Hello,

We look after safety in schools, clinics and public squares, and we need a wheeled patrol robot. It drives round yards and halls, checks passers-by for fever, talks to them through a touch screen, and releases disinfectant as a fog that hangs in the air and doesn't wet the ground. We expect to sell 300 a year.

It works among people, so it may be at most 450 mm long, 420 mm wide and 1,450 mm high, and must turn round within 600 mm. Two of our staff lift it into a van: 50 kg empty is the limit. It carries 8 kg of disinfectant, drives at 0.7 m/s, and climbs and parks on 1:12 ramps with a full load. The energy budget is 64 W at 24 V on patrol, for eight hours; fogging comes on top. It should follow faces 1.0 to 1.7 m above the ground that pass 2 m away at 1.5 m/s, up to 75 degrees to either side.

If the power fails, it must stop within 200 mm on dry, level paving and stay put on a ramp. Staff must then be able to push it away. It mustn't drive off a step. It stands in light rain. The tank has to be emptied without power, and cleaned without taking it out.

It backs onto our existing dock, which has two contacts 60 mm apart, 112 mm above the floor. It also takes our 9 inch touch panel, with a cover glass of 233 by 133 mm.

We build service machines in small series. Our moulding press takes nothing longer than 350 mm, and two fitters do the final assembly with hand tools. We aim at a works cost of 6,000 euros, with no more than 90,000 euros for tooling.

Regards

---

## What a full robot asks of two wheels

I allow 40 kg empty, so 48 kg (471 N) full.

- **Ramp:** 1:12 is 4.8 degrees and pulls with 471 × sin 4.8° = 39 N. With 35 N allowed for rolling and turning casters, that is 74 N, or 2.6 N m a wheel at 70 mm radius.
- **Stop:** 200 mm from 0.7 m/s, without power.
- **Faces:** from lenses 1,220 mm up, faces at 2 m lie between 6 degrees down and 13.5 degrees up. A passer-by sweeps at most 1.5 / 2 = 0.75 rad/s, or 43 degrees/s.

## Choosing the layout

| Question | Chosen | Rejected, and why |
|---|---|---|
| Drive | Two wheels at the middle, four casters: turns in a 494 mm circle | Axle 75 mm from the tail: even at 403 × 366 mm the nose sweeps about 690 mm, over the 600 |
| Wheel mounting | Each wheel slides vertically on two rods under a spring | Rigid axle: in a dip the casters carry the robot and the tyres lose grip. A 100 mm swing arm pivoted 79 mm up: 46 N of braking changes the tyre's load by 36 N |
| Body | Metal frame with thin covers | Load-bearing shell: thick large mouldings, which the press can't take, and no access without dismantling |
| Fog | Ultrasonic atomisers and a blower | High-pressure nozzles: a costly pump, and fine bores that clog |
| Following faces | Head pans; the cameras alone tilt inside it | Nodding head: an open gap at the neck, in the rain |

## Keeping the tyres on the ground

Each wheel is a bought 24 V hub motor with a 140 mm tyre, rated 3 N m and 8 N m peak, with a spring-applied brake of 3.2 N m. At 573 degrees/s it gives 0.7 m/s.

A milled steel carrier runs on two 12 mm rods in ball bushings, with 10 mm of travel each way. The spring has 2.5 mm wire, 24 mm outside diameter and 7 active coils: 5.7 N/mm, and 80 N at 14 mm of preload. Wheel and carrier add about 41 N, so the tyres together press with 242 N.

The brakes give 2 × 3.2 / 0.07 = 91 N, which needs a friction of 91 / 242 = 0.38. More preload would help grip, but would unload the casters that hold the tail down.

Braking takes 0.7² × 48 / (2 × 91) = 129 mm, plus 35 mm for a 50 ms delay. Sensors at both ends watch the floor about 265 mm beyond the caster wheels. A latching knob at the back lifts both brakes by cable, so that a dead robot can be pushed.

## A low, heavy floor and a light frame

The base is a 9.53 mm steel plate of about 7.9 kg. It is thicker than strength asks: it is ballast 79 mm above the floor, and takes screws without nuts. Four 20 mm aluminium posts and three decks of 3.04 mm sheet carry the rest. The 4.5 kg battery lies on the base plate, with the power electronics above it, then the computers in front and the tank behind, and the fog unit on top.

The battery has 56 cells of 3.5 Ah, seven in series and eight abreast: 28 Ah. In ten rows of six they take 185 × 111 mm of its 200 × 130 mm case. Cells of 2.6 Ah would give 20.8 Ah, and only 7.6 hours with one hour of fogging.

A 50.8 × 2.1 mm tube carries the head. It takes at most about 55 N at the top to tip the full robot forward or back (471 N × 153 mm / 1,300 mm). That gives 34 N m at the tube's cable hole, and roughly 14 MPa, or three times that at the hole's edge; 6061-T6 yields at about 240.

## From tank to fog

The tank is 295 mm high and holds 9.6 litres to the brim, 8.4 to the overflow. At 255 mm the overflow would stand at 7.1 litres, 0.9 short. That asks 0.9 litres / 3.3 dm² = 27 mm more, and on a ramp the level at the tank's rear wall stands 65 / 12 = 5 mm higher; the 40 mm cover both. A pump lifts liquid to a chamber with three 15 W atomisers, a standpipe returns the excess, and a fan blows the fog out at the back. A level switch cuts the atomisers before they run dry.

The tank's floor leads to a spout and a valved coupling 250 mm above the ground, so that it drains by gravity. A 108 mm hand hole behind the rear cover serves cleaning.

## A head that follows people

The head turns on two 30 × 42 × 7 mm bearings. A bus servo drives it through 36:54 teeth, at 60 degrees/s and 90 degrees each way. With all of its 1.45 kg, cameras included (an estimate), set at 150 mm, reaching full speed in 0.2 s takes 0.17 N m; 1 N m is rated. A second servo tilts the cameras by 15 degrees each way. Their 0.25 kg at 47 mm asks 0.12 N m of its 0.7.

## Covers without large moulds

The press limit and the tooling budget decide this: large covers are vacuum formed, and steel moulds go only to five pieces that fit the press (the longest, the hood, is about 290 mm).

| Pieces | Material | Process, and what it asks |
|---|---|---|
| Skirt, front and rear shells, shoulder, door | ABS, 3 mm | Vacuum formed and routed; at least 1.2 degrees of draft, wide radii |
| Head's dark face, drip tray | ABS, 2.5 and 2 mm | The same |
| Hood, top cover, screen housing | ABS | Injection moulded; draft, even walls |
| Fog chamber, lid | PP | Injection moulded |
| Tank, neck cover | HDPE, 3 mm | Rotationally moulded; rounded, openings cut afterwards |
| Base plate | Steel S235 | Laser cut, tapped, reamed |
| Wheel carriers, axle caps | Steel S235 | Milled |
| Decks, brackets, head plate | Aluminium 5052-H32 | Laser cut, bent |
| Posts | Aluminium 6063-T6 | Sawn profile |
| Spindle, pan hub, pan gear | Aluminium 6061-T6 | Turned; the gear hobbed |
| Lens drum, its shrouds, hood ribs | ABS | Printed; no tools |

Motors, casters, battery, lidar, cameras, computers, pump and atomisers are bought.

## Leads that move, and power that stops

The wheel leads leave through hollow axles and hang in a bow that takes up the travel. Four leads climb the neck tube and pass the spindle's 17 mm bore; a screw stops the head each way before they wind up. Each contact of the stop button holds one of two contactors in series, so either one cuts the drives and the fog and lets the brakes close. Foam strips seal the seams.

## Two fitters, hand tools

Base plate, wheels and posts come first, then the decks from below upwards, the neck with the top cover and its own cover, and the head, built on the bench. The other covers close the frame. The battery slides in from behind before the dock bracket and rear shell go on. For service, the front door opens onto a hatch, and four screws free the rear shell. Final assembly is planned for keys, spanners, drivers and clip pincers; a trial build has to confirm it.

## Check against the brief

| Target | Verdict |
|---|---|
| 450 × 420 × 1,450 mm | Met: 403 × 366 × 1,300; 418 long with the release knob pulled |
| Turn within 600 mm | Met: 494 |
| 50 kg empty | Weight met on an estimate of 40, to be weighed. Lifting by two is missed: it needs a grip on each side, fixed to the frame. Their place above the centre of gravity, and a sealed way through the covers, have to be worked out |
| 8 kg of disinfectant | Met by calculation: 8.4 litres to the overflow, and 8.2 on a 1:12 ramp (5 mm × 3.3 dm² = 0.2 litres less). Moulding tolerance can use up the rest: measure the first tanks, and correct the mould if they fall short |
| 0.7 m/s | Met on the level; held to 0.5 down ramps, and while it follows people who come the other way. Neither limit is in the model yet, and the buyer has to be asked whether they will do |
| Climb and park on 1:12 | Met on dry paving: 2.6 of 3 N m, and 91 N of brake against 39. Damp, smooth ramps to be tested |
| Stop within 200 mm | Met by calculation for the full robot: 164. Empty, it nods and its tyres lose load: to be tested |
| Not off a step | To be tested. From 0.7 m/s down a 1:12 ramp it would need about 260 mm, so the 265 mm view would leave no margin. Downhill the controller must hold it to 0.5 m/s, which takes 0.5² × 48 / (2 × 52) = 115 mm, plus 25 mm for the delay |
| Faces | Met while the robot stands: 15 degrees of tilt for 13.5, 90 of pan for 75, 60 degrees/s for 43. If it drives the other way at 0.7 m/s, 63 degrees/s would be needed, so the controller must slow it to 0.5 m/s there, which asks 57; whether the servo reaches its 60 with the head on it is to be tested |
| Eight hours at 64 W, 24 V | Met by calculation, if the draw on patrol, still to be measured, stays within 64 W: 25.9 V × 28 Ah = 725 Wh, and 580 Wh once ageing has taken a fifth. Eight hours take 512 Wh. The other 68 Wh, which run it flat, give 1.3 hours of fogging at 50 W; whether that is enough is to be checked |
| Light rain | To be tested |
| Fever check | Not shown: the thermal camera's error on a moving face 2 m away has to be specified and measured |
| Fog hangs, ground stays dry | Drops of about 3 µm (water at 1.7 MHz) sink some 0.3 mm/s, so they hang; dripping at the nozzle is to be tested |
| Works among people | Missed: on its narrow base it topples too easily, as set out below. People also breathe in so fine a fog: which disinfectant and dose are safe near them must be settled with the buyer before release |
| Push, drain and clean | Provided for; to be tested |
| Dock, touch panel | Sizes met: contacts 60 apart, 112 high; the housing opens 234.4 × 134.4 mm for the 233 × 133 glass. Whether the dock gives the 29.4 V for charging is to be asked |
| 6,000 euros, 90,000 for tools | Not costed; formed covers, printed small pieces and bought drives serve it at 300 a year, but parts, labour and moulds have to be priced before release |

The narrow base brings these weak spots, which can't stay:

- A sideways pull of some 24 to 33 N at the head can topple the robot (an estimate, to be tested).
- In an emergency stop the empty robot nods about 5 degrees (also an estimate). Full, its tail is just about balanced.

So the casters must move outward on all sides, in a base within 450 × 420 mm that still turns within 600, with more ballast if needed. With grips and ballast the full robot must stay under 55 kg (48 × 3 / 2.6), or the ramp asks more than the motors' rated 3 N m. The pull and the stop it then withstands have to be worked out and tested.

The model that follows has neither the wider base nor the grips yet, and I won't release the robot without them.

design.py (build123d, millimetres) builds the pieces and their assembly, and ends with product, the parts list, where each made piece names the folder of its shop programs. Its other words: bodies: what moves as one, the first standing still; joins: how the copies of a body hold; joints: a tree, each at 0 in the pose drawn; holds_by: the pair that keeps a setting, or hand, or load; stops: copies that meet at the end of a range; couples: gears, screws, belts and cables; rolls: how it runs on the floor; springs: their two ends; cables: drawn only; order: each copy with the way it comes from, and how far; show: about six seconds of the product at work; along: threaded on before the wire is fixed; carries: the load of its use; yearly: how many are made in a year; spec: the ratings, loads, sizes and flows of such a product; drives: what moves each axis; tools: tool points with their payload. Part 1 of 5:

FILE: design.py
"""Patrol, screening and misting robot. It faces -X; the origin lies on the floor between the drive wheels."""
import functools
import math
from bisect import bisect
from itertools import accumulate

from build123d import *


SIDES = (-1, 1)


def grid(dx, dy, x=0, y=0):
    """The four corners of a hole pattern."""
    return [(x + i * dx / 2, y + j * dy / 2) for i in SIDES for j in SIDES]


def circle(d, count, start=0, x=0, y=0):
    """The places on a bolt circle."""
    turns = [math.radians(start + 360 * k / count) for k in range(count)]
    return [(x + d / 2 * math.cos(t), y + d / 2 * math.sin(t)) for t in turns]


# ---- Body covers
WALL = 3  # formed ABS
DRAFT = 1.2  # degrees
SLOPE = math.tan(math.radians(DRAFT))
MOULD_DRAFT, PIN_DRAFT = 1.5, 0.6  # degrees on injection mouldings
ROOT_R = WALL / 2  # inside corners of the top cover
SEAM = 1
SEAM_SEAL, CROWN_GAP, CROWN_SEAL = 1.5, 2, (3.2, 6)  # sponge strips in the seams, squeezed by a third
SEAL_INSET, SEAL_W = 0.3, 2.5
WAIST_LAP = (5, 10)  # thickness and height of the lap behind the waist's seam
BOND = 0.1  # glue line
CLEARANCE, SKIRT_TOP, WAIST, BODY_TOP = 36, 88, 634, 883
FRONT, PARTING, BACK, RUMP = -200, 110, 153, 193
HALF = 183  # half the width at the parting
FRONT_R, BACK_R, SKIRT_R, SHOULDER_R = 62, 45, 38, 130
SWELL_Z = (230, 550)
CORNER_X = FRONT + FRONT_R
CORNER_Y = HALF - (PARTING - CORNER_X) * SLOPE - FRONT_R
RECESS_X, RECESS_W, RECESS_Z, RECESS_R, RECESS_BEVEL, RECESS_EDGE = -172, 312, (221, 774), 92, 40, 6
DOOR_X, DOOR_RIM, DOOR_W, DOOR_Z, DOOR_R, DOOR_CROWN, DOOR_EDGE = -205, -181, 296, (234, 769), 88, 700, 5
BUTTON_Z, PANEL_HOLE = 694, 22.3
SLOT_Z, SLOT_H, SLOT_END, SLOT_DEPTH = 106.5, 23, -28, 8
SLOT_NOTCH_Y, BAND_END, STRIP_END = (-104, -42, 42, 104), -137, -38
STRIP_L, STRIP_T, SCOOP_D, SCOOP_DEPTH, STRUT, STRUT_ANGLE = STRIP_END - BAND_END - 1, 6, 21, 4, (4, 4.5), 62
SONAR_Z, SONAR_D, SONAR_Y, SONAR_ANGLES = 146, 16, 40, (11, 80)
GRILLE_X, GRILLE_Z, GRILLE, GRILLE_R, GRILLE_SLOT, GRILLE_PITCH = -86, 692, 102, 16, 4.76, 8.6
GRILLE_RIBS = [(-26, -18, 18), (0, -36, 36), (26, -18, 18)]  # along the slots, and from and to across them
GRILLE_SKEW = 0.9  # degrees off the Y axis
VENT_X, VENT_Z, VENT_COLUMNS, VENT_ROWS, VENT_PITCH, VENT_D = -75, 456, 16, 24, (6.4, 7.6), 2.5
FILTER, FILTER_T = (120, 200, 6), 3
WINDOW_X, WINDOW_Z, WINDOW_W, WINDOW_H, WINDOW_R = 33, 480, 54, 252, 8
CROWN_X, CROWN_W, CROWN_Z, CROWN_R = (-47, 167), 140, (867, 885), 62
GUTTER_W = 5  # drains the neck's socket
SCREEN_AT, SCREEN_TILT, SCREEN_W, SCREEN_H, SCREEN_T = (-130.5, 0, 841.5), 37, 238, 138, 9
NECK_X, NECK_FOOT, NECK_TOP, NECK_LIP, NECK_HOLE = 23, 875, 1146, 10, 58
NECK_FOOT_R, NECK_LOW_R, NECK_HIGH_R, NECK_HEAD_R = 60, 47.5, 38, 60
FACE_X, LENS_Z, APERTURE = -122, 1220, (78, 66, 16)
HEAD_WALL, CHIN_Z, CHIN_RIM = 2.5, 1139.5, 1190

# Rows of the sculpted covers: x, half width, height of the crown, and the corner's size across and up.
NOSE = [(CORNER_X - FRONT_R * math.cos(math.radians(a)), CORNER_Y + FRONT_R * math.sin(math.radians(a))) for a in range(0, 91, 15)]
SHOULDER_ROWS = [(*NOSE[0], 705, 80, 60), (*NOSE[1], 742, 98, 78), (*NOSE[2], 772, 118, 94), (*NOSE[3], 788, 128, 100),
                 (*NOSE[4], 799, 132, 104), (*NOSE[5], 810, 132, 108), (*NOSE[6], 821, 131, 112),
                 *((x, HALF - (PARTING - x) * SLOPE, top, SHOULDER_R, SHOULDER_R)
                   for x, top in ((-100, 846), (-60, 865), (-10, 876), (60, 881.5), (116, BODY_TOP)))]
HOOD_ROWS = [(-146, 82, 1251, 38, 28), (-128, 87, 1261, 42, 32), (-92, 96, 1279, 58, 43), (-40, 103, 1293, 72, 52),
             (20, 106, 1300, 78, 58), (80, 103, 1296, 76, 60), (115, 95, 1285, 70, 58), (140, 80, 1266, 60, 52),
             (152, 62, 1245, 48, 42), (156, 47, 1222, 38, 33), (157, 33, 1200, 28, 25)]
CHIN_ROWS = [(FACE_X, 73, 1182, 20, 20), (FACE_X + 1, 77, 1174, 24, 23), (FACE_X + 5, 82, 1163, 28, 26), (-106, 87, 1150, 32, 28),
             (-90, 91, 1142, 34, 30), (-70, 94.5, CHIN_Z, 36, 30), (-40, 98, CHIN_Z, 36, 30), (20, 101, CHIN_Z, 34, 26),
             (80, 98, CHIN_Z, 30, 22), (112, 90, CHIN_Z, 28, 22), (135, 76, 1144, 26, 22), (146, 60, 1156, 24, 22),
             (150, 46, 1176, 22, 20), (152, 30, 1200, 18, 18)]
HOOD_EDGE = [(-130, 1275), (-128, 1245), (-124, 1212), (-115, 1186), (-92, 1168), (-45, 1154), (20, 1142), (75, 1137),
             (115, 1140), (145, 1152), (175, 1169)]  # x, z
FACE_W, FACE_TOP, FACE_R, FACE_BACK = 164, 1258, 38, FACE_X + 20

# ---- Running gear
PLATE_Z, PLATE_T = 74, 9.53
PLATE_TOP = PLATE_Z + PLATE_T
SHEET, THIN, STEEL = 3.04, 1.52, 3.42
WHEEL_D, WHEEL_W, TRACK, HUB_D, AXLE_D, AXLE_FLATS = 140, 40, 220, 112, 16, 13
AXLE_Z = WHEEL_D / 2
BRAKE_D, BRAKE_Z, BRAKE_GAP = 71, (21.5, 40.5), 0.2  # on the axle's inner end, from the wheel's centre
BRAKE_WELL_Y = TRACK / 2 - BRAKE_Z[1] - 3.5
LEVER_R, LEVER_Z, LEVER_BORE, SHEATH_X, RELEASE_PULL = 57, (30, 32), 50, (26, 30), 15  # each brake's hand release, and its cable's stroke
LEVER_SWING = math.degrees(RELEASE_PULL / LEVER_R)
CASTER_X, CASTER_Y, CASTER_D, CASTER_W, TRAIL, CASTER_HOLES, CASTER_PLATE = 135, 95, 60, 20, 18, 38, 2.5
CASTERS, CASTER_TURNS = grid(2 * CASTER_X, 2 * CASTER_Y), (-38, -122, 58, 142)
CASTER_SCREWS = [p for x, y in CASTERS for p in grid(CASTER_HOLES, CASTER_HOLES, x, y)]
# Each drive wheel slides straight up and down on two rods, so that neither thrust nor braking changes its load.
CARRIER_Y, CARRIER_W, CARRIER_H, TRAVEL, BUFFER_X, BUFFER_H = 145, 26, 43, 10, 36, 10
CARRIER_Z, GUIDE_X, GUIDE_D, GUIDE_TAP = PLATE_TOP + BUFFER_H + TRAVEL, 58, 12, 24
PILOT_D, PILOT_L, PILOT_PLAY, WASHER = 9, 3, 0.08, (17, 6.4, 3)  # the rods' stepped ends sit in reamed holes; their play takes up the jig's error
GUIDE_L, CARRIER_END = CARRIER_H + 2 * (TRAVEL + BUFFER_H), GUIDE_X + 14
GUIDE_BUSH, BUSH_GROOVE = (21, 57), (20, 21.7, 23)  # LM12LUU; its grooves' diameter and edges, from the middle
AXLE_PAD, CAP_SCREW_X, CAP_W, CAP_H, CAP_GAP = AXLE_Z + AXLE_FLATS / 2, 14.5, 19.05, 24, 0.5
BRIDGE_Z, SEAT_T, SEAT_H = PLATE_TOP + GUIDE_L, 3, 8
SPRING_D, SPRING_WIRE, SPRING_COILS, SPRING_L = 24, 2.5, 7, 40
SPRING_FREE = SPRING_L + 14  # 80 N: the tyres carry half of the full robot, and the casters steady it with the rest
SEAT_Z = BRIDGE_Z - SPRING_L - 2 * SEAT_T
SKIRT_SCREWS = [(-150, 0), (146, 0), *grid(176, 270, -2)]
# A cliff sensor looks along each caster's track, through the dark band or a hole in the back, at the floor 265 ahead of the wheel.
# From 0.7 m/s the robot stands within 140, and 35 more for 50 ms of delay.
CLIFF_X, CLIFF_Z, CLIFF_DIP, CLIFF_H, CLIFF_EARS = -176, 120, 30, 12, 16
CLIFF_LEG, CLIFF_ARM_Z, CLIFF_FEET = -128, 117, circle(20, 2, 90, -106)
LIDAR_X, LIDAR_HOLES = -146, 60
BATTERY, PAD, PAD_R = (200, 130, 100), (30, 120, 3), 4
PAD_SET = PAD[2] - 0.8  # squeezed under a strap
HOOP_X, HOOP_W, HOOP_FOOT, HOOP_SCREW_Y = 85, 20, 85.5, 78
BATTERY_WAY = BATTERY[1] + 14, 194  # width and top of the notch in the lower deck's rear flange
DOCK_Z, DOCK_W, DOCK_H, DOCK_X, DOCK_PITCH, DOCK_SCREW_Y, DOCK_FOOT = 112, 110, 28, (173, RUMP), 60, 12, 156
BATTERY_SCREWS = grid(2 * HOOP_X, 2 * HOOP_SCREW_Y)

# ---- Frame
POST, POST_TOP = 20, 740
FRONT_POST, REAR_POST = (-129, 130), (120, 155)
POSTS = [(x, side * y) for x, y in (FRONT_POST, REAR_POST) for side in SIDES]
LOW, MID, TOP = DECK_Z = (215, 330, 643)  # upper faces
DECK_X, DECK_LIP = (FRONT_POST[0] + POST / 2, REAR_POST[0] - POST / 2), 32
DECK_SCREW_Z = (LOW - 22, MID - 22, TOP + 19)
DECK_KNEES = (-35, -35, -62)  # where each deck narrows toward the front posts
FRONT_FIX_Z, SIDE_FIX_Z, REAR_FIX_Y, FIX_BLOCK = (390, 520, 685), (255, 618, 690, 725), 100, (16, 18)
HATCH, HATCH_Z, HATCH_LIP = (196, 230, 15), 455, (7, 10, 1.5)  # the lip's foot, height and thickness
HINGE_X, HINGE_Y, HINGE_Z, HINGE_H, LUG_H, HINGE_PIN, HINGE_SEAT = -182.5, 141, (350, 560), 12, 8, 3, 9
HINGE_PIN_L, HINGE_GROOVE, HINGE_CLIP = 20, HINGE_SEAT + LUG_H + 1, (2.3, 6, 0.6)  # DIN 6799: groove, outside, thickness
LATCH_AT, BUTTON_LEAD = (-124, 450), (114, 470)
CHECK_Y, CHECK_Z, CHECK_ANGLE = -60, FRONT_FIX_Z[1], 88  # the door's check rope is taut before the rim reaches the hinges' feet
ANCHOR_BLOCK, ANCHOR_T, ANCHOR_EYE = (10, 60, 18), 1.5, (-12, 0, 4)
MIC_Z, MIC_Y, MIC_D = RECESS_Z[1] + 5, (-45, -15, 15, 45), 2  # ports in the bevel that overhangs the door
STOP_AT, SWITCH_AT, SOCKET_AT, NOZZLE_AT = (70, 785), (70, 715), (60, 210), (-80, 806)  # y, z on the back
STAND_X, STAND_W, STAND_FOOT, STAND_OPENING = -110, 74, grid(18, 50, -74), (32, 78, 5, -98.5)
LAP_Z, LAP_H = 807, 26  # where the screen's foot lies on its bracket
LAP_SCREWS = circle(60, 2, 0, 0, LAP_Z)  # y, z: a straight driver passes the neck tube
COLLAR_X, COLLAR, COLLAR_END, COLLAR_SCREWS, SCREEN_FLOOR = 27, (22, 70), -SCREEN_T - 14, circle(50, 2, 90), 2
COLLAR_SEAL, COLLAR_SEAL_T, COLLAR_WEDGE, PLUG_SLOT = (44, 88, 7), 12, 9, (9, 28, 3)
PANEL, COVER_GLASS, COVER_GLASS_T = (126.5, 210.7, 1), (SCREEN_H - 4.6, SCREEN_W - 4.6, 3), 1.1  # 9 inch module, 1024 x 600, 3.5 thick
BACKING, BACKING_T, BED_MOUTH, BED_T = (SCREEN_H - 8, SCREEN_W - 8, 3), 1.9, (PANEL[0] - 20, PANEL[1] - 20, 3), 0.5
BACKING_Z = SCREEN_FLOOR - SCREEN_T
PANEL_BACK = BACKING_Z + BACKING_T + BED_T
LEDGE, LEDGE_MOUTH, LEDGE_T = (SCREEN_H - 4, SCREEN_W - 4, 3), (PANEL[0] + 0.6, PANEL[1] + 0.6, 1), 3  # carries the cover glass's rim
TAPE_Z = BACKING_Z + BACKING_T + LEDGE_T
TAPE_T = round(-COVER_GLASS_T - TAPE_Z, 2)
BUSHING_D, CLINCH = 24, {4: (5.4, 7.9), 5: (6.4, 8.7)}  # hole and body of the self-clinching nuts
MID_BUSHINGS, TOP_BUSHINGS = [(-86, -30), (-86, 30)], [(-84, -62), (-84, 62)]

# ---- Electrics
BOX_X, BOX_W, BOX_H, FAN_X, FAN, FAN_HOLES = (-138, -48), 186, 255, -92, 80, 71.5  # 80 mm fan
BOX_SCREWS, BOX_PILLARS = grid(34, 144, -83), grid(160, 213, 0, HATCH_Z + 1)
PCB, STANDOFF = 1.6, 8
POWER_BOARD, POWER_AT = (90, 150), (50, -21)
CONTROL_BOARD, CONTROL_AT = (100, 76), (-28, 398)
MIST_BOARD, MIST_AT = (86, 60), (-10, 96)
SENSOR_BOARD, SENSOR_BOARD_Z = (104, 26), 174  # one inside the front shell, one inside the rear shell
POWER_PLUGS = {"battery": (37, 50), "socket": (38, 28), "dock": (37.5, 13), "to 12 V": (38, -13), "to 5 V": (38, -25), "switch": (37, -37),
               "stop 1": (38, -49), "stop 2": (38, -59), "precharge": (6, -51), "drives": (8, 68), "to 24 V": (-15, 68), "24 V": (-28, 68),
               "mist": (-38, 56), "left brake": (-38, 43), "right brake": (-38, 33), "sense": (-38, 16), "safety": (-38, -16),
               "coil 1": (-38, -37), "coil 2": (-38, -56.5), "release": (28, -47),
               "12 V": (28.5, -68), "navigation": (13, -68), "vision": (0, -68), "servos": (-14, -68), "servo supply": (-27, -68)}
PEG_D, PEG_AT = 1.6, (3.48, 3.25)  # the locating peg of a Hirose DF63 socket
CONTROL_PLUGS = {"supply": (-34, -31), "can": (-22, -31), "sense": (-2, -31), "front": (24, -31), **{f"cliff {k + 1}": (43, 13 * k - 19.5) for k in range(4)},
                 "host": (-30, 31), "servos": (-15, 31), "mist": (0, 31), "rear": (24, 31), "fan": (-43, 0), "safety": (24, 11)}
MIST_PLUGS = {"supply": (36, 6), "control": (-36, 0), "pump": (-27, -23), "blower": (-16, -23), **{f"disc {k + 1}": (10 * k - 5, -23) for k in range(3)},
              "level": (27, -23), "floats": (0, 23)}
SENSOR_PLUGS = {**{f"sonar {k}": (x, -6) for k, x in enumerate((-14, 14, -28, -42, 28, 42), 1)},
                "side 1": (-42, 6), "side 2": (42, 6), "button": (24, 6), "trunk": (0, 6)}
PORTS, PORT_H = [(15 * (k % 4 - 1.5), -43 + 11 * (k // 4)) for k in range(8)], 16  # a computer's sockets
COMPUTER, NAVIGATION_AT, VISION_AT, RADIO, RADIO_AT = (78, 100), (-43, 505), (43, 505), (40, 60), (58, 398)
DRIVER, DRIVER_AT, CONVERTER, CONVERTER_AT, CONTACTOR_AT = (97, 150), (-57, 0), (74, 44), [(48, -125), (48, 132), (-62, -112), (-62, 112)], [(70, 86), (14, 86)]
SPEAKER_Y, SPEAKER_HOLES, SPEAKER_FOOT_Y = 164, 60, 128


def corners(size, at=(0, 0)):
    """A board's or unit's four screws; the power board has two more, halfway."""
    return grid(size[0] - 9, size[1] - 9, *at) + (circle(size[0] - 9, 2, 0, *at) if size == POWER_BOARD else [])


BOX_STANDOFFS = [*corners(CONTROL_BOARD, CONTROL_AT), *corners(COMPUTER, NAVIGATION_AT), *corners(COMPUTER, VISION_AT), *corners(RADIO, RADIO_AT)]

# ---- Liquid and mist
TRAY_X, TRAY_Y, TRAY_BAY, TRAY_H, TRAY_R, TRAY_T = (-41, 8, 108, 174), (137, 171), (-134, 22), 18, 12, 2  # it reaches under every fitting
TANK_X, TANK, TANK_R, TANK_Z = WINDOW_X, (136, 260, 295), 16, MID + TRAY_T + PAD[2]  # 9.6 litres to the brim, 8.4 to the overflow
TANK_TOP, TANK_PAD = TANK_Z + TANK[2], (30, 100, 15)  # the top deck squeezes the pad by 5; the tank's height strays by 2.5
TANK_STOPS = [(TANK_X - TANK[0] / 2 - 6, side * 20) for side in SIDES]
GLASS_Y, GLASS_Z, GLASS_D = -157, (380, 584), 16
FLOAT_X, FLOAT_Z, SPILL_Z, LIP, SEAL_L = TANK_X, (368, 585), 599, 3, 7  # the lip of each port's seal lies under its fitting
# The tank's floor runs out aft into a toe, whose spout empties it.
SPOUT_AT, SPOUT_L, SPOUT_BORE, OUTLET_HOSE, TOE_END, TOE = (138, -50), 30, 12, 19, 166, (60, 45)
HAND_Z, HAND_HOLE, HAND_BORE, HAND_NECK, HAND_PITCH, CAP_SEAL = 480, 114, 108, (120, 26), 5, 2  # a 120 mm screw neck for cleaning, behind the rear shell
# The drain valve and the brakes' release knob stand on one stay, each in a well of the back, so that the rear shell comes off without them.
SERVICE_X, SERVICE_Y, SERVICE_Z, SERVICE_TOP, RELEASE_Y = 182.5, (-84, 48), 250, 295, 14
SERVICE_WELL, SERVICE_SEAL, SERVICE_SCREWS = 50, (60, 10), [(y, DECK_SCREW_Z[1]) for y in (-74, 14)]
DRAINS, DRAIN_ENDS = [(132, -104), (132, 92)], [(146, -151), (149, 154)]  # from the drip tray and from the overflow
DRAIN_BORES, HOSE_END, HOSE_TOPS = (12, 19), CLEARANCE + 4, (MID - 6, SPILL_Z - 16)  # both hoses pass outside the battery's way and the casters' sweep
CHAMBER, BASIN = (116, 108, 6), (104, 96, 20)  # flange and pan: length, width, corner
CHAMBER_AT, CHAMBER_Z, CHAMBER_WALL, GASKET, POOL = (-2, -101), (TOP + 14, TOP + 102.5), 2.5, 1.5, 50
# Shoulder screws seat on the steel pillars and squeeze the lid's sponge by a third: 130 N in all, under which the ribbed lid bows 0.15.
LID_SHOULDER, LID_HOLE, LID_GASKET, LID_RIB = (5, 8), 5.3, 4.5, (2.2, 14)
GATE_TAB = (12, 3)  # width, and how far it stands beyond the lid's edge
CHAMBER_SCREWS, LID_Z = grid(*BASIN[:2]), CHAMBER_Z[1] + LID_SHOULDER[1] - 2 * CHAMBER_WALL
ATOMISER, WELL_PLACES = (36, 25), grid(48, 42)  # the level switch stands in the first place, under the blower
OVERFLOW, BLOWER_AT, OUTLET_AT, INLET_AT = (0, 0), (-20, -17), (20, NOZZLE_AT[0] - CHAMBER_AT[1]), (36, -30)  # on the chamber
LID_TOP = LID_Z + CHAMBER_WALL
OVERFLOW_AT = (CHAMBER_AT[0] + OVERFLOW[0], CHAMBER_AT[1] + OVERFLOW[1])
PUMP_AT, PUMP_EARS, PUMP_H, FILL_AT, FILLER_X = (74, -100), 23, 90, (62, 85), 122
HOSE, FILL_HOSE, MIST_HOSE, BARB = 8, 25, 32, 0.4  # bores, and how far a barb stretches them
DIP_L = TANK[2] - WALL - HOSE / 2 - 12  # its foot stays above any sediment
BLEED_D, BLEED_L, BLEED_DIP = 2, 10, 68  # lets the pool run back to the tank when the pump stands
STAY_SCREWS, NOZZLE_SEAL = [(y, DECK_SCREW_Z[2]) for y in (-84, -60)], 6  # squeezed to 4 between the nozzle's flange and the rear shell

# ---- Neck and head
TUBE_D, TUBE_WALL, TUBE_TOP, FLANGE_D, FLANGE_T, FLANGE_PCD, TUBE_PORT_Z, SLEEVE_Z = 50.8, 2.1, NECK_TOP - 20, 88, 5.8, 70, 690, 852
SLEEVE_D, SLEEVE_TURNS, KEEPER_D, KEEPER_PCD = NECK_HOLE - 1, (-50, 50), 76, 46
SLEEVE_ENDS, NECK_PAD, NECK_PAD_T, SOCKET_Z = (SLEEVE_Z - 8, CROWN_Z[1] + 8), (90, 90, 30), 6, NECK_FOOT - 4
NECK_PAD_HOLE = SLEEVE_D + 2 * ROOT_R + 1
PAN_STOP_R, PAN_STOP_D, NUT_H = 42.5, 7, 3.2
HEAD_Z = NECK_TOP + 8
HEAD_TOP = HEAD_Z + SHEET
BEARING, BEARING_GAP, SPINDLE_BORE, HUB_PCD = (30, 42, 7), 11, 17, 49.5  # 6806
DOWEL_D, DOWEL_L, DOWEL_SEAT = 3, 8, 6
# The head plate takes one dowel in a reamed hole and the other in a slot that points at it, so that their distance may stray.
DOWELS, DOWEL_HOLE, DOWEL_SLOT = circle(HUB_PCD, 2, 90, NECK_X), DOWEL_D + 0.02, 4.5
GEAR_Z, GEAR_T, GEAR_PCD, MODULE, GEAR_TEETH, PINION_TEETH, BACKLASH = HEAD_TOP + 2 * (BEARING[2] + BEARING_GAP), 7, 23.5, 1, 54, 36, 0.1
PINION_X = NECK_X + MODULE * (GEAR_TEETH + PINION_TEETH) / 2
SERVO, SERVO_HOLES, HORN_D, HORN_T, HORN_PCD = (46.5, 28.5, 32), grid(40, 22, 11), 18, 4, 12
HORN_PILOT, PINION_PILOT = 6, 1.5
TILT_X, YOKE_Y, CRADLE_X, CRADLE_Z, MASK_R = -68, 44, 26, (-26, 22), 50  # the cradle's sizes run from the tilt axis
CRADLE_Y, TILT_SEAT = YOKE_Y - HORN_T, 11.99
COLOUR_AT, THERMAL_AT, LAMP_AT, MASK_LEGS = (16, 4), (-19, 4), (-3, -19), [(-22, -19), (22, -19)]  # y, z
CAMERA_SCREWS = [(y, z + dz) for y, z in (COLOUR_AT, THERMAL_AT) for dz in (-8, 8)]
CAMERA_PLUG = (14, 7, 3)  # passes a USB-C plug's body
MASK_ARCS = [(APERTURE[0], 64), (APERTURE[0] + 26, 51)]  # width and half angle of the drum's tongues and of its sides
SHROUD, SHROUD_X, SHROUD_GAP = (94, 75, 0.5), (-52.3, -35.8), 0.5
RIB_X, RIB_Y = (-30, 98), 50
HOOD_SCREWS = [(x, side * RIB_Y) for x in RIB_X for side in SIDES]
CHIN_SCREWS, CHIN_BOSS = [(-33, 39), (98, -28)], (10, 5, HEAD_Z - CHIN_Z - HEAD_WALL)

# Turned pieces: diameter and length of each step from z = 0 up, outside and inside.
SEAT_STEPS = [(25, SEAT_T), (SPRING_D - 2 * SPRING_WIRE - 0.5, SEAT_H - SEAT_T)], [(4.5, SEAT_H)]
CONTACT_STEPS = [(22, 3), (5, 28)], []
NOZZLE_L = BACK + 3 - DECK_X[1] + 22
NOZZLE_STEPS = [(36, 10), (46, 3), (38, NOZZLE_L - 35 - SHEET), (MIST_HOSE + 1, 22 + SHEET)], [(25, NOZZLE_L)]
SPINDLE_STEPS = ([(TUBE_D - 2 * TUBE_WALL - 0.3, 20), (NECK_HOLE - 1.5, 20), (33, HEAD_TOP - NECK_TOP), (BEARING[0], GEAR_Z - HEAD_TOP + 1.8)],
                 [(SPINDLE_BORE, GEAR_Z + 1.8 - TUBE_TOP + 20)])
SPINDLE_CIRCLES = (KEEPER_PCD, 40), (GEAR_PCD, SPINDLE_STEPS[1][0][1])  # bolt circle and height
HUB_STEPS = [(57, 28)], [(BEARING[1] - 0.01, 2 * BEARING[2] + BEARING_GAP), (39, 3)]
INNER_SPACER_STEPS = [(33.4, BEARING_GAP)], [(BEARING[0] + 0.1, BEARING_GAP)]
OUTER_SPACER_STEPS = [(BEARING[1] - 0.1, BEARING_GAP)], [(38.5, BEARING_GAP)]
GEAR_STEPS = [(MODULE * (GEAR_TEETH + 2), GEAR_T)], [(BEARING[0] + 0.04, 2), (SPINDLE_BORE, GEAR_T - 2)]
PINION_STEPS = [(HORN_PILOT - 0.04, PINION_PILOT), (MODULE * (PINION_TEETH + 2), GEAR_T)], []
PITCH = {2: 0.4, 2.5: 0.45, 3: 0.5, 4: 0.7, 5: 0.8, 6: 1}


# ================================================================ Shared forms
BASE = (Align.CENTER, Align.CENTER, Align.MIN)
HANG = (Align.CENTER, Align.CENTER, Align.MAX)


def block(x, y, z):
    """A box between the given limits."""
    return Solid.make_box(x[1] - x[0], y[1] - y[0], z[1] - z[0], Plane((x[0], y[0], z[0])))


def flank(x, z, side, inset=0):
    """A place on the body's flat side: X runs aft along the wall, Z points out."""
    out = Vector(-SLOPE, side, 0).normalized()
    return Plane(Vector(x, side * (HALF - (PARTING - x) * SLOPE), z) - out * inset, (1, side * SLOPE, 0), out).location


def facing(way, x, y, z):
    """A place on a front (-1) or rear (1) face: Y points up, Z out."""
    return Plane((x, y, z), (0, way, 0), (way, 0, 0)).location


def even(rows, count=28):
    """Rows at even steps, on curves that pass through the given ones and never overshoot them."""
    steps = [math.hypot(b[0] - a[0], max(abs(b[1] - a[1]), abs(b[2] - a[2]))) for a, b in zip(rows, rows[1:])]
    rates = [[(v - u) / h for u, v in zip(a, b)] for a, b, h in zip(rows, rows[1:], steps)]
    slopes = [rates[0], *([2 * p * q / (p + q) if p * q > 0 else 0 for p, q in zip(a, b)] for a, b in zip(rates, rates[1:])), rates[-1]]
    run, out = [0, *accumulate(steps)], []
    for i in range(count):
        s = i * run[-1] / (count - 1)
        k = min(bisect(run, s), len(steps)) - 1
        t, h = (s - run[k]) / steps[k], steps[k]
        out.append([(1 + 2 * t) * (1 - t) ** 2 * a + t * (1 - t) ** 2 * h * p + t * t * (3 - 2 * t) * b + t * t * (t - 1) * h * q
                    for a, b, p, q in zip(rows[k], rows[k + 1], slopes[k], slopes[k + 1])])
    return out


def arch(x, half, top, across, up, foot, lean, count=20):
    """Evenly spaced points of one section, from foot to foot over the crown. Lean is the draft, reckoned from the chin's rim."""
    way = math.copysign(1, top - foot)
    turns = [k * math.pi / 120 for k in range(61)]
    fine = [Vector(x, half, foot), *(Vector(x, half - across * (1 - math.cos(t)), top - way * up * (1 - math.sin(t))) for t in turns), Vector(x, 0, top)]
    run = [0, *accumulate((b - a).length for a, b in zip(fine, fine[1:]))]
    spots = [(bisect(run, s := run[-1] * k / count) - 1, s) for k in range(count)]
    side = [fine[i] + (fine[i + 1] - fine[i]) * ((s - run[i]) / (run[i + 1] - run[i])) for i, s in spots]
    points = [*side, fine[-1], *(Vector(p.X, -p.Y, p.Z) for p in side[::-1])]
    return [Vector(p.X * (1 + lean * way * (p.Z - CHIN_RIM) / FACE_X), p.Y * (1 - lean * way * (p.Z - CHIN_RIM) / half), p.Z) for p in points]


def sculpted(rows, foot, inset=0, lean=0, closed=(True, False)):
    """A smooth solid lofted along X through arched sections; with an inset, the room inside a wall of that thickness."""
    net, wires = [arch(*row, foot, lean) for row in even(rows)], []
    for i, ring in enumerate(net):
        before, after, points = net[max(i - 1, 0)], net[min(i + 1, len(net) - 1)], []
        for j, p in enumerate(ring):
            round_it = ring[min(j + 1, len(ring) - 1)] - ring[max(j - 1, 0)]
            inward = (after[j] - before[j]).cross(round_it).normalized() * math.copysign(1, rows[0][2] - foot)
            if i in (0, len(net) - 1):
                inward = Vector(-1 if i else 1, 0, 0) if closed[i > 0] else Vector(lean * inward.Z * rows[0][0] / FACE_X, inward.Y, inward.Z)
            points.append(p + inward * inset)
        wires.append(Wire([Edge.make_spline(points, parameters=list(range(len(points)))), Edge.make_line(points[-1], points[0])]))
    return Solid.make_loft(wires)


def plan(inset=0, blend=0):
    """The base seen from above."""
    with BuildSketch() as outline:
        nose, tail = HALF - inset - (PARTING - FRONT - inset) * SLOPE, HALF - inset - (RUMP - inset - PARTING) * SLOPE
        Polygon((FRONT + inset, -nose), (PARTING, inset - HALF), (RUMP - inset, -tail),
                (RUMP - inset, tail), (PARTING, HALF - inset), (FRONT + inset, nose), align=None)
        fillet(outline.vertices().group_by(Axis.X)[0], FRONT_R - inset)
        fillet(outline.vertices().group_by(Axis.X)[-1], BACK_R - inset)
        if blend:
            fillet(outline.vertices().filter_by_position(Axis.X, PARTING - 1, PARTING + 1), blend)
    return outline.sketch


def waist_plan(inset):
    """The front covers' section at the waist, with the door's recess."""
    half, flare = RECESS_W / 2 + inset * math.tan(math.radians(45 - RECESS_BEVEL / 2)), 40 * math.tan(math.radians(RECESS_BEVEL))
    floor = RECESS_X + inset
    with BuildSketch() as outline:
        add(plan(inset))
        Polygon((floor, -half), (floor, half), (floor - 40, half + flare), (floor - 40, -half - flare), align=None, mode=Mode.SUBTRACT)
        fillet(outline.vertices().filter_by_position(Axis.X, floor - 0.01, floor + 0.01), 2 + inset)
        fillet(outline.vertices().group_by(Axis.X)[0], RECESS_EDGE - inset)
    return outline.sketch


def recess(inset):
    """The bevelled hollow in which the door lies."""
    grow = inset * math.tan(math.radians(45 - RECESS_BEVEL / 2))
    with BuildPart() as hollow:
        depth = RECESS_X + inset - FRONT + 5
        grow += depth * math.tan(math.radians(RECESS_BEVEL))
        with BuildSketch(Plane.YZ.offset(FRONT - 5)), Locations((0, sum(RECESS_Z) / 2)):
            RectangleRounded(RECESS_W + 2 * grow, RECESS_Z[1] - RECESS_Z[0] + 2 * grow, RECESS_R + grow)
        extrude(amount=depth, taper=RECESS_BEVEL)
        fillet(hollow.edges().group_by(Axis.X)[-1], 2 + inset)
    return hollow.part


def creased(form, edge):
    faces = [f for f in form.faces() if any(edge.is_same(e) for e in f.edges())]
    return len(faces) == 2 and faces[0].normal_at(edge @ 0.5).get_angle(faces[1].normal_at(edge @ 0.5)) > 15


def rim_edges(form):
    """The creases where the door's recess meets the outer face."""
    low, high = form.bounding_box().min.Z + 1, form.bounding_box().max.Z - 1
    return [e for e in form.edges() if (e @ 0.5).X < RECESS_X + WALL and low < (e @ 0.5).Z < high and creased(form, e)]


@functools.cache
def front_form(inset=0):
    """The body below the waist, with the lower part of the recess."""
    with BuildPart() as form:
        extrude(Plane.XY.offset(SKIRT_TOP - 30) * plan(inset), WAIST - SKIRT_TOP + 60)
        add(recess(inset), mode=Mode.SUBTRACT)
        fillet(rim_edges(form.part), RECESS_EDGE - inset)
    return form.part


@functools.cache
def shoulder_form(inset=0):
    """The body above the waist, with the upper part of the recess."""
    with BuildPart() as form:
        add(sculpted(SHOULDER_ROWS, WAIST - 40, inset))
        split(bisect_by=Plane.XY.offset(WAIST - 25))
        add(recess(inset), mode=Mode.SUBTRACT)
        fillet(rim_edges(form.part), RECESS_EDGE - inset)
    return form.part


@functools.cache
def rear_form(inset=0):
    """The back: an arch that swells toward the floor."""
    start, rise, step = PARTING - 20, (SWELL_Z[1] - SWELL_Z[0]) / 2, (RUMP - BACK) / 2
    with BuildPart() as form:
        with BuildSketch(Plane.YZ.offset(start)) as outline:
            Rectangle(2 * (HALF - inset + 20 * SLOPE), BODY_TOP - inset + 20 * SLOPE, align=(Align.CENTER, Align.MIN))
            fillet(outline.vertices().group_by(Axis.Y)[-1], SHOULDER_R - inset)
        extrude(amount=RUMP - start + 10, taper=DRAFT)
        with BuildSketch(Plane.XZ):
            with BuildLine():
                upper = Polyline((RUMP - inset, SWELL_Z[0]), (RUMP - inset, SKIRT_TOP - 30), (0, SKIRT_TOP - 30),
                                 (0, BODY_TOP + 20), (BACK - inset, BODY_TOP + 20), (BACK - inset, SWELL_Z[1]))
                hollow = TangentArc(upper @ 1, (BACK - inset + step, SWELL_Z[1] - rise), tangent=(0, -1))
                TangentArc(hollow @ 1, upper @ 0, tangent=hollow % 1)
            make_face()
        extrude(amount=HALF + 20, both=True, mode=Mode.INTERSECT)
        fillet([e for e in form.edges() if e.bounding_box().min.X > PARTING and (e @ 0.5).Z > SKIRT_TOP
                and (abs((e @ 0.5).Y) > 1 or (e @ 0.5).Z > SWELL_Z[1] + 1)], BACK_R - inset)
    return form.part


@functools.cache
def skirt_form(inset=0):
    with BuildPart() as form:
        extrude(Plane((0, 0, SKIRT_TOP + 15), (1, 0, 0), (0, 0, -1)) * plan(inset - 15 * SLOPE, 600), SKIRT_TOP + 15 - CLEARANCE - inset, taper=DRAFT)
        fillet(form.edges().group_by(Axis.Z)[0], SKIRT_R - inset)
    return form.part


@functools.cache
def door_form(inset=0):
    with BuildPart() as form:
        with BuildSketch(Plane(facing(-1, DOOR_RIM + 10, 0, sum(DOOR_Z) / 2))):
            RectangleRounded(DOOR_W + 1 - 2 * inset, DOOR_Z[1] - DOOR_Z[0] + 1 - 2 * inset, DOOR_R - inset)
        extrude(amount=DOOR_RIM - DOOR_X + 15, taper=3)
        with Locations((DOOR_X + DOOR_CROWN, 0, 0)):
            Cylinder(DOOR_CROWN - inset, BODY_TOP, align=BASE, mode=Mode.INTERSECT)
        fillet(form.faces().sort_by(Axis.X)[0].edges(), DOOR_EDGE - inset)
    return form.part


@functools.cache
def hood_form(inset=0):
    return sculpted(HOOD_ROWS, CHIN_Z - 25, inset, 1.5 * SLOPE, (False, True))


@functools.cache
def chin_form(inset=0):
    return sculpted(CHIN_ROWS, FACE_TOP + 20, inset, 1.5 * SLOPE, (True, True))


def hood_parting():
    """All that lies under and before the hood's swept edge."""
    with BuildPart() as beyond:
        with BuildSketch(Plane.XZ):
            with BuildLine():
                edge = Spline(*HOOD_EDGE)
                Polyline(edge @ 1, (HOOD_EDGE[-1][0], CHIN_Z - 50), (FRONT, CHIN_Z - 50), (FRONT, HOOD_EDGE[0][1]), edge @ 0)
            make_face()
        extrude(amount=HALF, both=True)
    return beyond.part


def crown_outline(grow=0):
    """The top cover seen from above."""
    with BuildSketch() as outline:
        with Locations((sum(CROWN_X) / 2, 0)):
            Rectangle(CROWN_X[1] - CROWN_X[0] + 2 * grow, CROWN_W + 2 * grow)
        fillet(outline.vertices().group_by(Axis.X)[0], CROWN_R + grow)
        fillet(outline.vertices().group_by(Axis.X)[-1], 10 + grow)
    return outline.sketch


def grille_slots(side):
    """A speaker grille: slots at 45 degrees in a rounded square, tied by three ribs."""
    reach, corner = (GRILLE - GRILLE_SLOT) / math.sqrt(2), GRILLE_R * (math.sqrt(2) - 1)
    with BuildSketch() as slots:
        for across in [(k - 6.5) * GRILLE_PITCH for k in range(14)]:
            end = reach - max(abs(across), corner + 2)
            ribs = [at for at, low, high in GRILLE_RIBS if low < across < high]
            stops = [-end, *(at + way * (GRILLE_SLOT / 2 + 1.5) for at in ribs for way in SIDES), end]
            for a, b in zip(stops[::2], stops[1::2]):
                with Locations(Rot(0, 0, -45) * Pos((a + b) / 2, across)):
                    SlotCenterToCenter(b - a, GRILLE_SLOT)
    return Location((GRILLE_X, side * HALF, GRILLE_Z), -side * GRILLE_SKEW) * (Plane.XZ * slots.sketch)


@functools.cache
def neck_form(inset=0):
    """A slim cone that flares at both ends."""
    with BuildPart() as form:
        with BuildSketch(Plane.XZ) as half:
            Polygon((0, NECK_FOOT), (NECK_FOOT_R, NECK_FOOT), (NECK_FOOT_R, NECK_FOOT + NECK_LIP), (NECK_LOW_R, NECK_FOOT + NECK_LIP + 12),
                    (NECK_HIGH_R, NECK_TOP - NECK_LIP - 5), (NECK_HEAD_R, NECK_TOP - NECK_LIP), (NECK_HEAD_R, NECK_TOP), (0, NECK_TOP), align=None)
            fillet(half.vertices().filter_by(lambda v: abs(v.X - NECK_LOW_R) < 0.01), 38)
            fillet(half.vertices().filter_by(lambda v: abs(v.X - NECK_HIGH_R) < 0.01), 17)
            fillet(half.vertices().group_by(Axis.X)[-1], 4)
            if inset:
                mirror(about=Plane.YZ)
                offset(amount=-inset)
                split(bisect_by=Plane.YZ)
        revolve(axis=Axis.Z)
    return form.part


@functools.cache
def tank_form(inset=0):
    """The origin lies under the middle of the main body."""
    back, (x, y) = TANK[0] / 2 - inset, (SPOUT_AT[0] - TANK_X, SPOUT_AT[1])
    half, spout = TOE[0] / 2 - inset, (OUTLET_HOSE + BARB) / 2 - inset
    with BuildPart() as form:
        with Locations((0, 0, TANK[2] / 2)):
            Box(*(size - 2 * inset for size in TANK))
        add(block((0, TOE_END - TANK_X - inset), (y - half, y + half), (inset, TOE[1] - inset)))
        fillet(form.edges().filter_by(Axis.X).filter_by_position(Axis.Z, TOE[1] / 2, TOE[1]), TANK_R + 4 - inset)
        fillet(form.edges().filter_by(lambda e: abs((e @ 0.5).X - back) < 0.01 and inset + 1 < (e @ 0.5).Z < TOE[1] + 1), 4 + inset)
        fillet([e for e in form.edges() if creased(form.part, e)], TANK_R - inset)
        add(Pos(x, y) * rod(2 * spout, inset - SPOUT_L, TOE[1] / 2))
        for end, blend in ((0, 4 - inset), (-1, 2 + inset)):
            fillet(form.edges().filter_by(GeomType.CIRCLE).filter_by(lambda e: abs(e.radius - spout) < 0.01).sort_by(Axis.Z)[end], blend)
    return form.part


def tray_outline(inset=0):
    (front, step, rear, end), (narrow, wide), bay = TRAY_X, TRAY_Y, TRAY_BAY
    with BuildSketch() as outline:
        Polygon((front, -narrow), (step, -narrow), (step, -wide), (rear, -wide), (rear, bay[0]), (end, bay[0]), (end, bay[1]), (rear, bay[1]),
                (rear, wide), (step, wide), (step, narrow), (front, narrow), align=None)
        fillet(outline.vertices(), TRAY_R)
        if inset:
            offset(amount=-inset)
    return outline.sketch


def tray_form(inset=0):
    with BuildPart() as form:
        extrude(-(Pos(0, 0, 2 * TRAY_H) * tray_outline(inset)).face(), 2 * TRAY_H - inset, taper=3)
        fillet(form.edges().group_by(Axis.Z)[0], 6 - inset)
    return form.part


def folded(t, *points, radius=None):
    """The section of a bent sheet, from the corners of its middle line; the usual inside radius is one thickness."""
    with BuildSketch() as strip:
        with BuildLine():
            FilletPolyline(*points, radius=radius or 1.5 * t)
        trace(line_width=t)
    return strip.sketch


def hat(t, half, height, foot):
    """The section of a strap: half the inside width, the inside height and the reach of its feet."""
    x, z = half + t / 2, height + t / 2
    return folded(t, (-foot, t / 2), (-x, t / 2), (-x, z), (x, z), (x, t / 2), (foot, t / 2))


def contour(steps, way, edge=0.4):
    """Radius and height along a stepped outside (way 1) or bore (way -1), with a lead-in on every corner that stands out."""
    points, z = [], 0
    for k, (d, length) in enumerate(steps):
        first, last = (not 0 <= n < len(steps) or (d - steps[n][0]) * way > 0 for n in (k - 1, k + 1))
        points += [(d / 2 - way * edge, z), (d / 2, z + edge)] if first else [(d / 2, z)]
        z += length
        points += [(d / 2, z - edge), (d / 2 - way * edge, z)] if last else [(d / 2, z)]
    return points


def half_section(outside, inside):
    outer = contour(outside, 1)
    with BuildSketch(Plane.XZ) as half:
        Polygon(*outer, *(contour(inside, -1)[::-1] or [(0, outer[-1][1]), (0, 0)]), align=None)
    return half.sketch


def tapped(d, depth):
    """A blind tapped hole from z = 0 down, with its drill's run-out and point."""
    core, drilled = (d - PITCH[d]) / 2, depth + 3 * PITCH[d]
    with BuildPart() as hole:
        with BuildSketch(Plane.XZ):
            Polygon((0, 0), (0, -drilled - 0.6 * core), (core, -drilled), (core, -depth), (d / 2, -depth), (d / 2, 0), align=None)
        revolve(axis=Axis.Z)
    return hole.part


def rod(d, low, high):
    """A cylinder on the Z axis between two heights."""
    return Solid.make_cylinder(d / 2, high - low, Plane.XY.offset(low))


def tapered(d, root, tip, way=1):
    """A moulded peg on the Z axis, d across at its root. It narrows toward the tip; a bore (way -1) widens."""
    r = d / 2 - way * abs(tip - root) * math.tan(math.radians(PIN_DRAFT))
    return Solid.make_cone(d / 2, r, abs(tip - root), Plane((0, 0, root), z_dir=(0, 0, tip - root)))


def toothed(teeth):
    """The outline of an involute gear, 20 degrees, with a tooth on +X."""
    pitch, angle = MODULE * teeth / 2, math.radians(20)
    base, root, tip = pitch * math.cos(angle), pitch - 1.25 * MODULE, pitch + 1.05 * MODULE

    def point(r, side, k):
        roll = math.acos(min(base / r, 1))
        turn = 2 * math.pi * k / teeth + side * ((math.pi * MODULE / 2 - BACKLASH) / (2 * pitch) + math.tan(angle) - angle - math.tan(roll) + roll)
        return r * math.cos(turn), r * math.sin(turn)
    with BuildSketch() as outline:
        with BuildLine():
            add([edge for k in range(teeth) for edge in (
                *(Edge.make_three_point_arc(*(point(r, side, k) for r in (root, pitch, tip))) for side in SIDES),
                Edge.make_line(point(tip, -1, k), point(tip, 1, k)), Edge.make_line(point(root, 1, k), point(root, -1, k + 1)))])
        make_face()
    return outline.sketch

# ================================================================ Covers
def slot_outline(start=FRONT - 20):
    """The lidar slot seen from the side."""
    with BuildSketch() as slot, Locations(((start + SLOT_END) / 2, SLOT_Z)):
        RectangleRounded(SLOT_END - start, SLOT_H, SLOT_H / 2 - 1.5)
    return slot.sketch


def slot_notches():
    with BuildSketch() as notches, Locations(*((y, SLOT_Z) for y in SLOT_NOTCH_Y)):
        SlotOverall(SLOT_H + 5, 14, 90)
    return notches.sketch


def rounded(w, h, r, x=0, y=0):
    with BuildSketch() as shape, Locations((x, y)):
        RectangleRounded(w, h, r)
    return shape.sketch


VENTS = [(VENT_X + (i - (VENT_COLUMNS - 1) / 2 + (j % 2 - 0.5) / 2) * VENT_PITCH[0], VENT_Z + (j - (VENT_ROWS - 1) / 2) * VENT_PITCH[1])
         for j in range(VENT_ROWS) for i in range(VENT_COLUMNS)]
SONARS = [*(facing(-1, FRONT, side * SONAR_Y, SONAR_Z) for side in SIDES),
          *(Location((CORNER_X, side * CORNER_Y, SONAR_Z), -side * a) * facing(-1, -FRONT_R, 0, 0) for side in SIDES for a in SONAR_ANGLES)]
REAR_EYES = [(y, SONAR_Z) for y in (-SONAR_Y, SONAR_Y, 0)]  # two sonars and the dock's beacon receiver
CLIFF_WINDOWS = [(side * CASTER_Y, CLIFF_Z - (RUMP - WALL / 2 + CLIFF_X) * math.tan(math.radians(CLIFF_DIP))) for side in SIDES]
SCREEN = Location(SCREEN_AT, (0, -SCREEN_TILT, 0))
STAND = SCREEN * Pos(COLLAR_X, 0, COLLAR_END)
HINGE_SCREWS = [(HINGE_Y - dy, z) for z in HINGE_Z for dy in (7, 17)]
LATCH_SCREWS = [(LATCH_AT[0], LATCH_AT[1] + dz) for dz in (-20, 20)]
FRONT_HOLES = {4.5: [(side * FRONT_POST[1], z) for side in SIDES for z in FRONT_FIX_Z[:2]], 3.4: HINGE_SCREWS + LATCH_SCREWS, 7: [BUTTON_LEAD]}
SHOULDER_HOLES = {4.5: [(side * FRONT_POST[1], FRONT_FIX_Z[2]) for side in SIDES]}
MIC_PORTS, SERVICE_PORTS = [(y, MIC_Z) for y in MIC_Y], [(y, SERVICE_Z) for y in (SPOUT_AT[1], RELEASE_Y)]
REAR_HOLES = {4.5: [(side * REAR_FIX_Y, z) for z in DECK_SCREW_Z[::2] for side in SIDES], PANEL_HOLE: [STOP_AT, SWITCH_AT, SOCKET_AT],
              39: [NOZZLE_AT], SONAR_D: REAR_EYES + CLIFF_WINDOWS, SERVICE_WELL: SERVICE_PORTS}
SKIRT_HOLES = {4.5: SKIRT_SCREWS}
CHIN_HOLES = {4.5: HOOD_SCREWS, 2 * NECK_HEAD_R + 5: [(NECK_X, 0)]}


def holes(table):
    """A sketch of round holes, from a table of diameter: places."""
    with BuildSketch() as pattern:
        for d, places in table.items():
            with Locations(*places):
                Circle(d / 2)
    return pattern.sketch


def make_front_shell():
    with BuildPart() as shell:
        add(front_form())
        add(block((FRONT - 10, PARTING - SEAM / 2), (-HALF - 10, HALF + 10), (SKIRT_TOP + SEAM / 2, WAIST - SEAM / 2)), mode=Mode.INTERSECT)
        add(front_form(WALL), mode=Mode.SUBTRACT)
        extrude(Plane.XZ * slot_outline(), HALF, both=True, mode=Mode.SUBTRACT)
        extrude(Plane.YZ * slot_notches(), FRONT, mode=Mode.SUBTRACT)
        extrude(Plane.XZ * rounded(WINDOW_W, WINDOW_H, WINDOW_R, WINDOW_X, WINDOW_Z), HALF, mode=Mode.SUBTRACT)
        extrude(Plane.YZ * rounded(*HATCH, 0, HATCH_Z), FRONT, mode=Mode.SUBTRACT)  # service hatch behind the door
        extrude(Plane.YZ * holes(FRONT_HOLES), FRONT, mode=Mode.SUBTRACT)
        with Locations(*SONARS):
            Cylinder(SONAR_D / 2, 4 * WALL, mode=Mode.SUBTRACT)
        extrude(Plane.XZ * holes({VENT_D: VENTS}), HALF, mode=Mode.SUBTRACT, clean=False)
        extrude(Plane.XZ * holes({VENT_D: VENTS}), -HALF, mode=Mode.SUBTRACT, clean=False)  # the right side's field
    return shell.part


def make_shoulder():
    with BuildPart() as shell:
        add(shoulder_form())
        add(block((FRONT - 10, PARTING - SEAM / 2), (-HALF - 10, HALF + 10), (WAIST + SEAM / 2, BODY_TOP + 10)), mode=Mode.INTERSECT)
        add(shoulder_form(WALL), mode=Mode.SUBTRACT)
        extrude(Plane.XY.offset(RECESS_Z[1]) * crown_outline(CROWN_GAP), 150, mode=Mode.SUBTRACT)
        extrude(Plane.XY.offset(RECESS_Z[1]) * rounded(*STAND_OPENING), 150, mode=Mode.SUBTRACT)
        extrude(Plane.YZ * holes({**SHOULDER_HOLES, MIC_D: MIC_PORTS}), FRONT, mode=Mode.SUBTRACT)
        for side in SIDES:
            extrude(grille_slots(side), side * 16, mode=Mode.SUBTRACT, clean=False)
    return shell.part


def crown_notch():
    """Where the top cover passes through the back."""
    return rounded(CROWN_W + 2 * CROWN_GAP, 40, 5, 0, CROWN_Z[0] + 17)


def dock_opening():
    return rounded(DOCK_W + 2, DOCK_H + 2, 6, 0, DOCK_Z)


def make_rear_shell():
    with BuildPart() as shell:
        add(rear_form())
        add(block((PARTING + SEAM / 2, RUMP + 10), (-HALF - 10, HALF + 10), (SKIRT_TOP + SEAM / 2, BODY_TOP + 10)), mode=Mode.INTERSECT)
        add(rear_form(WALL), mode=Mode.SUBTRACT)
        for opening in (crown_notch(), dock_opening(), holes(REAR_HOLES)):  # the back's fittings
            extrude(Plane.YZ * opening, RUMP + 10, mode=Mode.SUBTRACT)
    return shell.part


def wheel_wells():
    """Openings in the skirt's floor for casters, tyres, brakes, axle clamps and the ends of both hoses."""
    with BuildSketch() as wells:
        with Locations((0, TRACK / 2)):
            Rectangle(WHEEL_D + 6, WHEEL_W + 6)
        with Locations((0, BRAKE_WELL_Y)):
            Rectangle(64, CARRIER_Y + 10 - BRAKE_WELL_Y, align=(Align.CENTER, Align.MIN))
        fillet(wells.vertices(), 8)
        mirror(about=Plane.XZ)
        with Locations(*CASTERS):
            Circle(TRAIL + CASTER_D / 2 + 2)
        for caster, end, bore in zip(CASTERS[2:], DRAIN_ENDS, DRAIN_BORES):
            SlotCenterPoint((Vector(caster) + Vector(end)) / 2, end, bore + 7)
    return wells.sketch


def make_skirt():
    with BuildPart() as shell:
        add(skirt_form())
        split(bisect_by=Plane.XY.offset(SKIRT_TOP - SEAM / 2), keep=Keep.BOTTOM)
        add(skirt_form(WALL), mode=Mode.SUBTRACT)
        extrude(wheel_wells(), SKIRT_TOP, dir=(0, 0, 1), mode=Mode.SUBTRACT)
        extrude(holes(SKIRT_HOLES), SKIRT_TOP, mode=Mode.SUBTRACT)
    return shell.part


def make_door():
    with BuildPart() as shell:
        add(door_form())
        split(bisect_by=Plane.YZ.offset(DOOR_RIM), keep=Keep.BOTTOM)
        add(door_form(WALL), mode=Mode.SUBTRACT)
        extrude(Plane.YZ * holes({PANEL_HOLE: [(0, BUTTON_Z)]}), DOOR_X - 1, mode=Mode.SUBTRACT)
    return shell.part


def make_hood():
    with BuildPart() as shell:
        add(hood_form())
        add(hood_parting(), mode=Mode.SUBTRACT)
        add(hood_form(HEAD_WALL), mode=Mode.SUBTRACT)
    return shell.part


def face_trim():
    """What the router takes off round the dark face, seen from the front."""
    with BuildSketch() as waste:
        with Locations((0, CHIN_RIM)):
            Rectangle(FACE_W + 80, 120, align=(Align.CENTER, Align.MIN))
            RectangleRounded(FACE_W, 2 * (FACE_TOP - CHIN_RIM), FACE_R, mode=Mode.SUBTRACT)
        fillet(waste.vertices().group_by(Axis.Y)[0].sort_by(Axis.X)[1:3], 5)
    return waste.sketch


def make_chin():
    """The head's dark face and belly."""
    with BuildPart() as shell:
        add(chin_form())
        with BuildPart(mode=Mode.SUBTRACT):
            add(block((FACE_BACK, RUMP), (-HALF, HALF), (CHIN_RIM, CHIN_RIM + 120)))
            extrude(Plane.YZ * face_trim(), -FRONT, dir=(-1, 0, 0))
        add(chin_form(HEAD_WALL), mode=Mode.SUBTRACT)
        extrude(Plane.YZ * rounded(*APERTURE, 0, LENS_Z), FRONT, mode=Mode.SUBTRACT)
        extrude(Plane.XY.offset(CHIN_Z - 2) * holes(CHIN_HOLES), 10, mode=Mode.SUBTRACT)
    return shell.part


def make_neck_cover():
    with BuildPart() as shell:
        add(neck_form())
        add(neck_form(WALL), mode=Mode.SUBTRACT)
        Cylinder(NECK_HOLE / 2, NECK_TOP + 1, align=BASE, mode=Mode.SUBTRACT)
    return shell.part


def make_neck_pad():
    """Foam that holds the neck cover up against its keeper"""
    with BuildPart() as pad:
        extrude(rounded(*NECK_PAD), NECK_PAD_T)
        Hole(NECK_PAD_HOLE / 2)
    return pad.part


def crown_form(inset=0):
    """The top cover as a solid, with the socket in which the neck stands and the gutter that drains it."""
    with BuildPart() as form:
        extrude(Plane.XY.offset(CROWN_Z[0]) * crown_outline(-inset), CROWN_Z[1] - CROWN_Z[0] - inset, taper=MOULD_DRAFT)
        fillet(form.edges().group_by(Axis.Z)[-1], 8 - inset)
        with BuildPart(mode=Mode.SUBTRACT) as socket:
            add(Pos(NECK_X, 0) * tapered(2 * (NECK_FOOT_R + inset) + 1, SOCKET_Z - inset, CROWN_Z[1], -1))
            fillet(socket.edges().sort_by(Axis.Z)[0], ROOT_R + inset)
        with BuildPart(mode=Mode.SUBTRACT) as gutter:
            floor = Plane.XY.offset(SOCKET_Z - inset) * rounded(40, GUTTER_W + 2 * inset, 2 + inset, CROWN_X[0])
            extrude(floor, CROWN_Z[1] - CROWN_Z[0], taper=-MOULD_DRAFT)
            fillet(gutter.edges().group_by(Axis.Z)[0], ROOT_R + inset)
    return form.part


def crown_creases(form):
    """The sharp edges above the top cover's rim."""
    return [e for e in form.edges() if (e @ 0.5).Z > CROWN_Z[0] + 0.1 and creased(form, e)]


def sleeve_bore():
    return Pos(NECK_X, 0) * tapered(TUBE_D + 0.2, *SLEEVE_ENDS, -1)
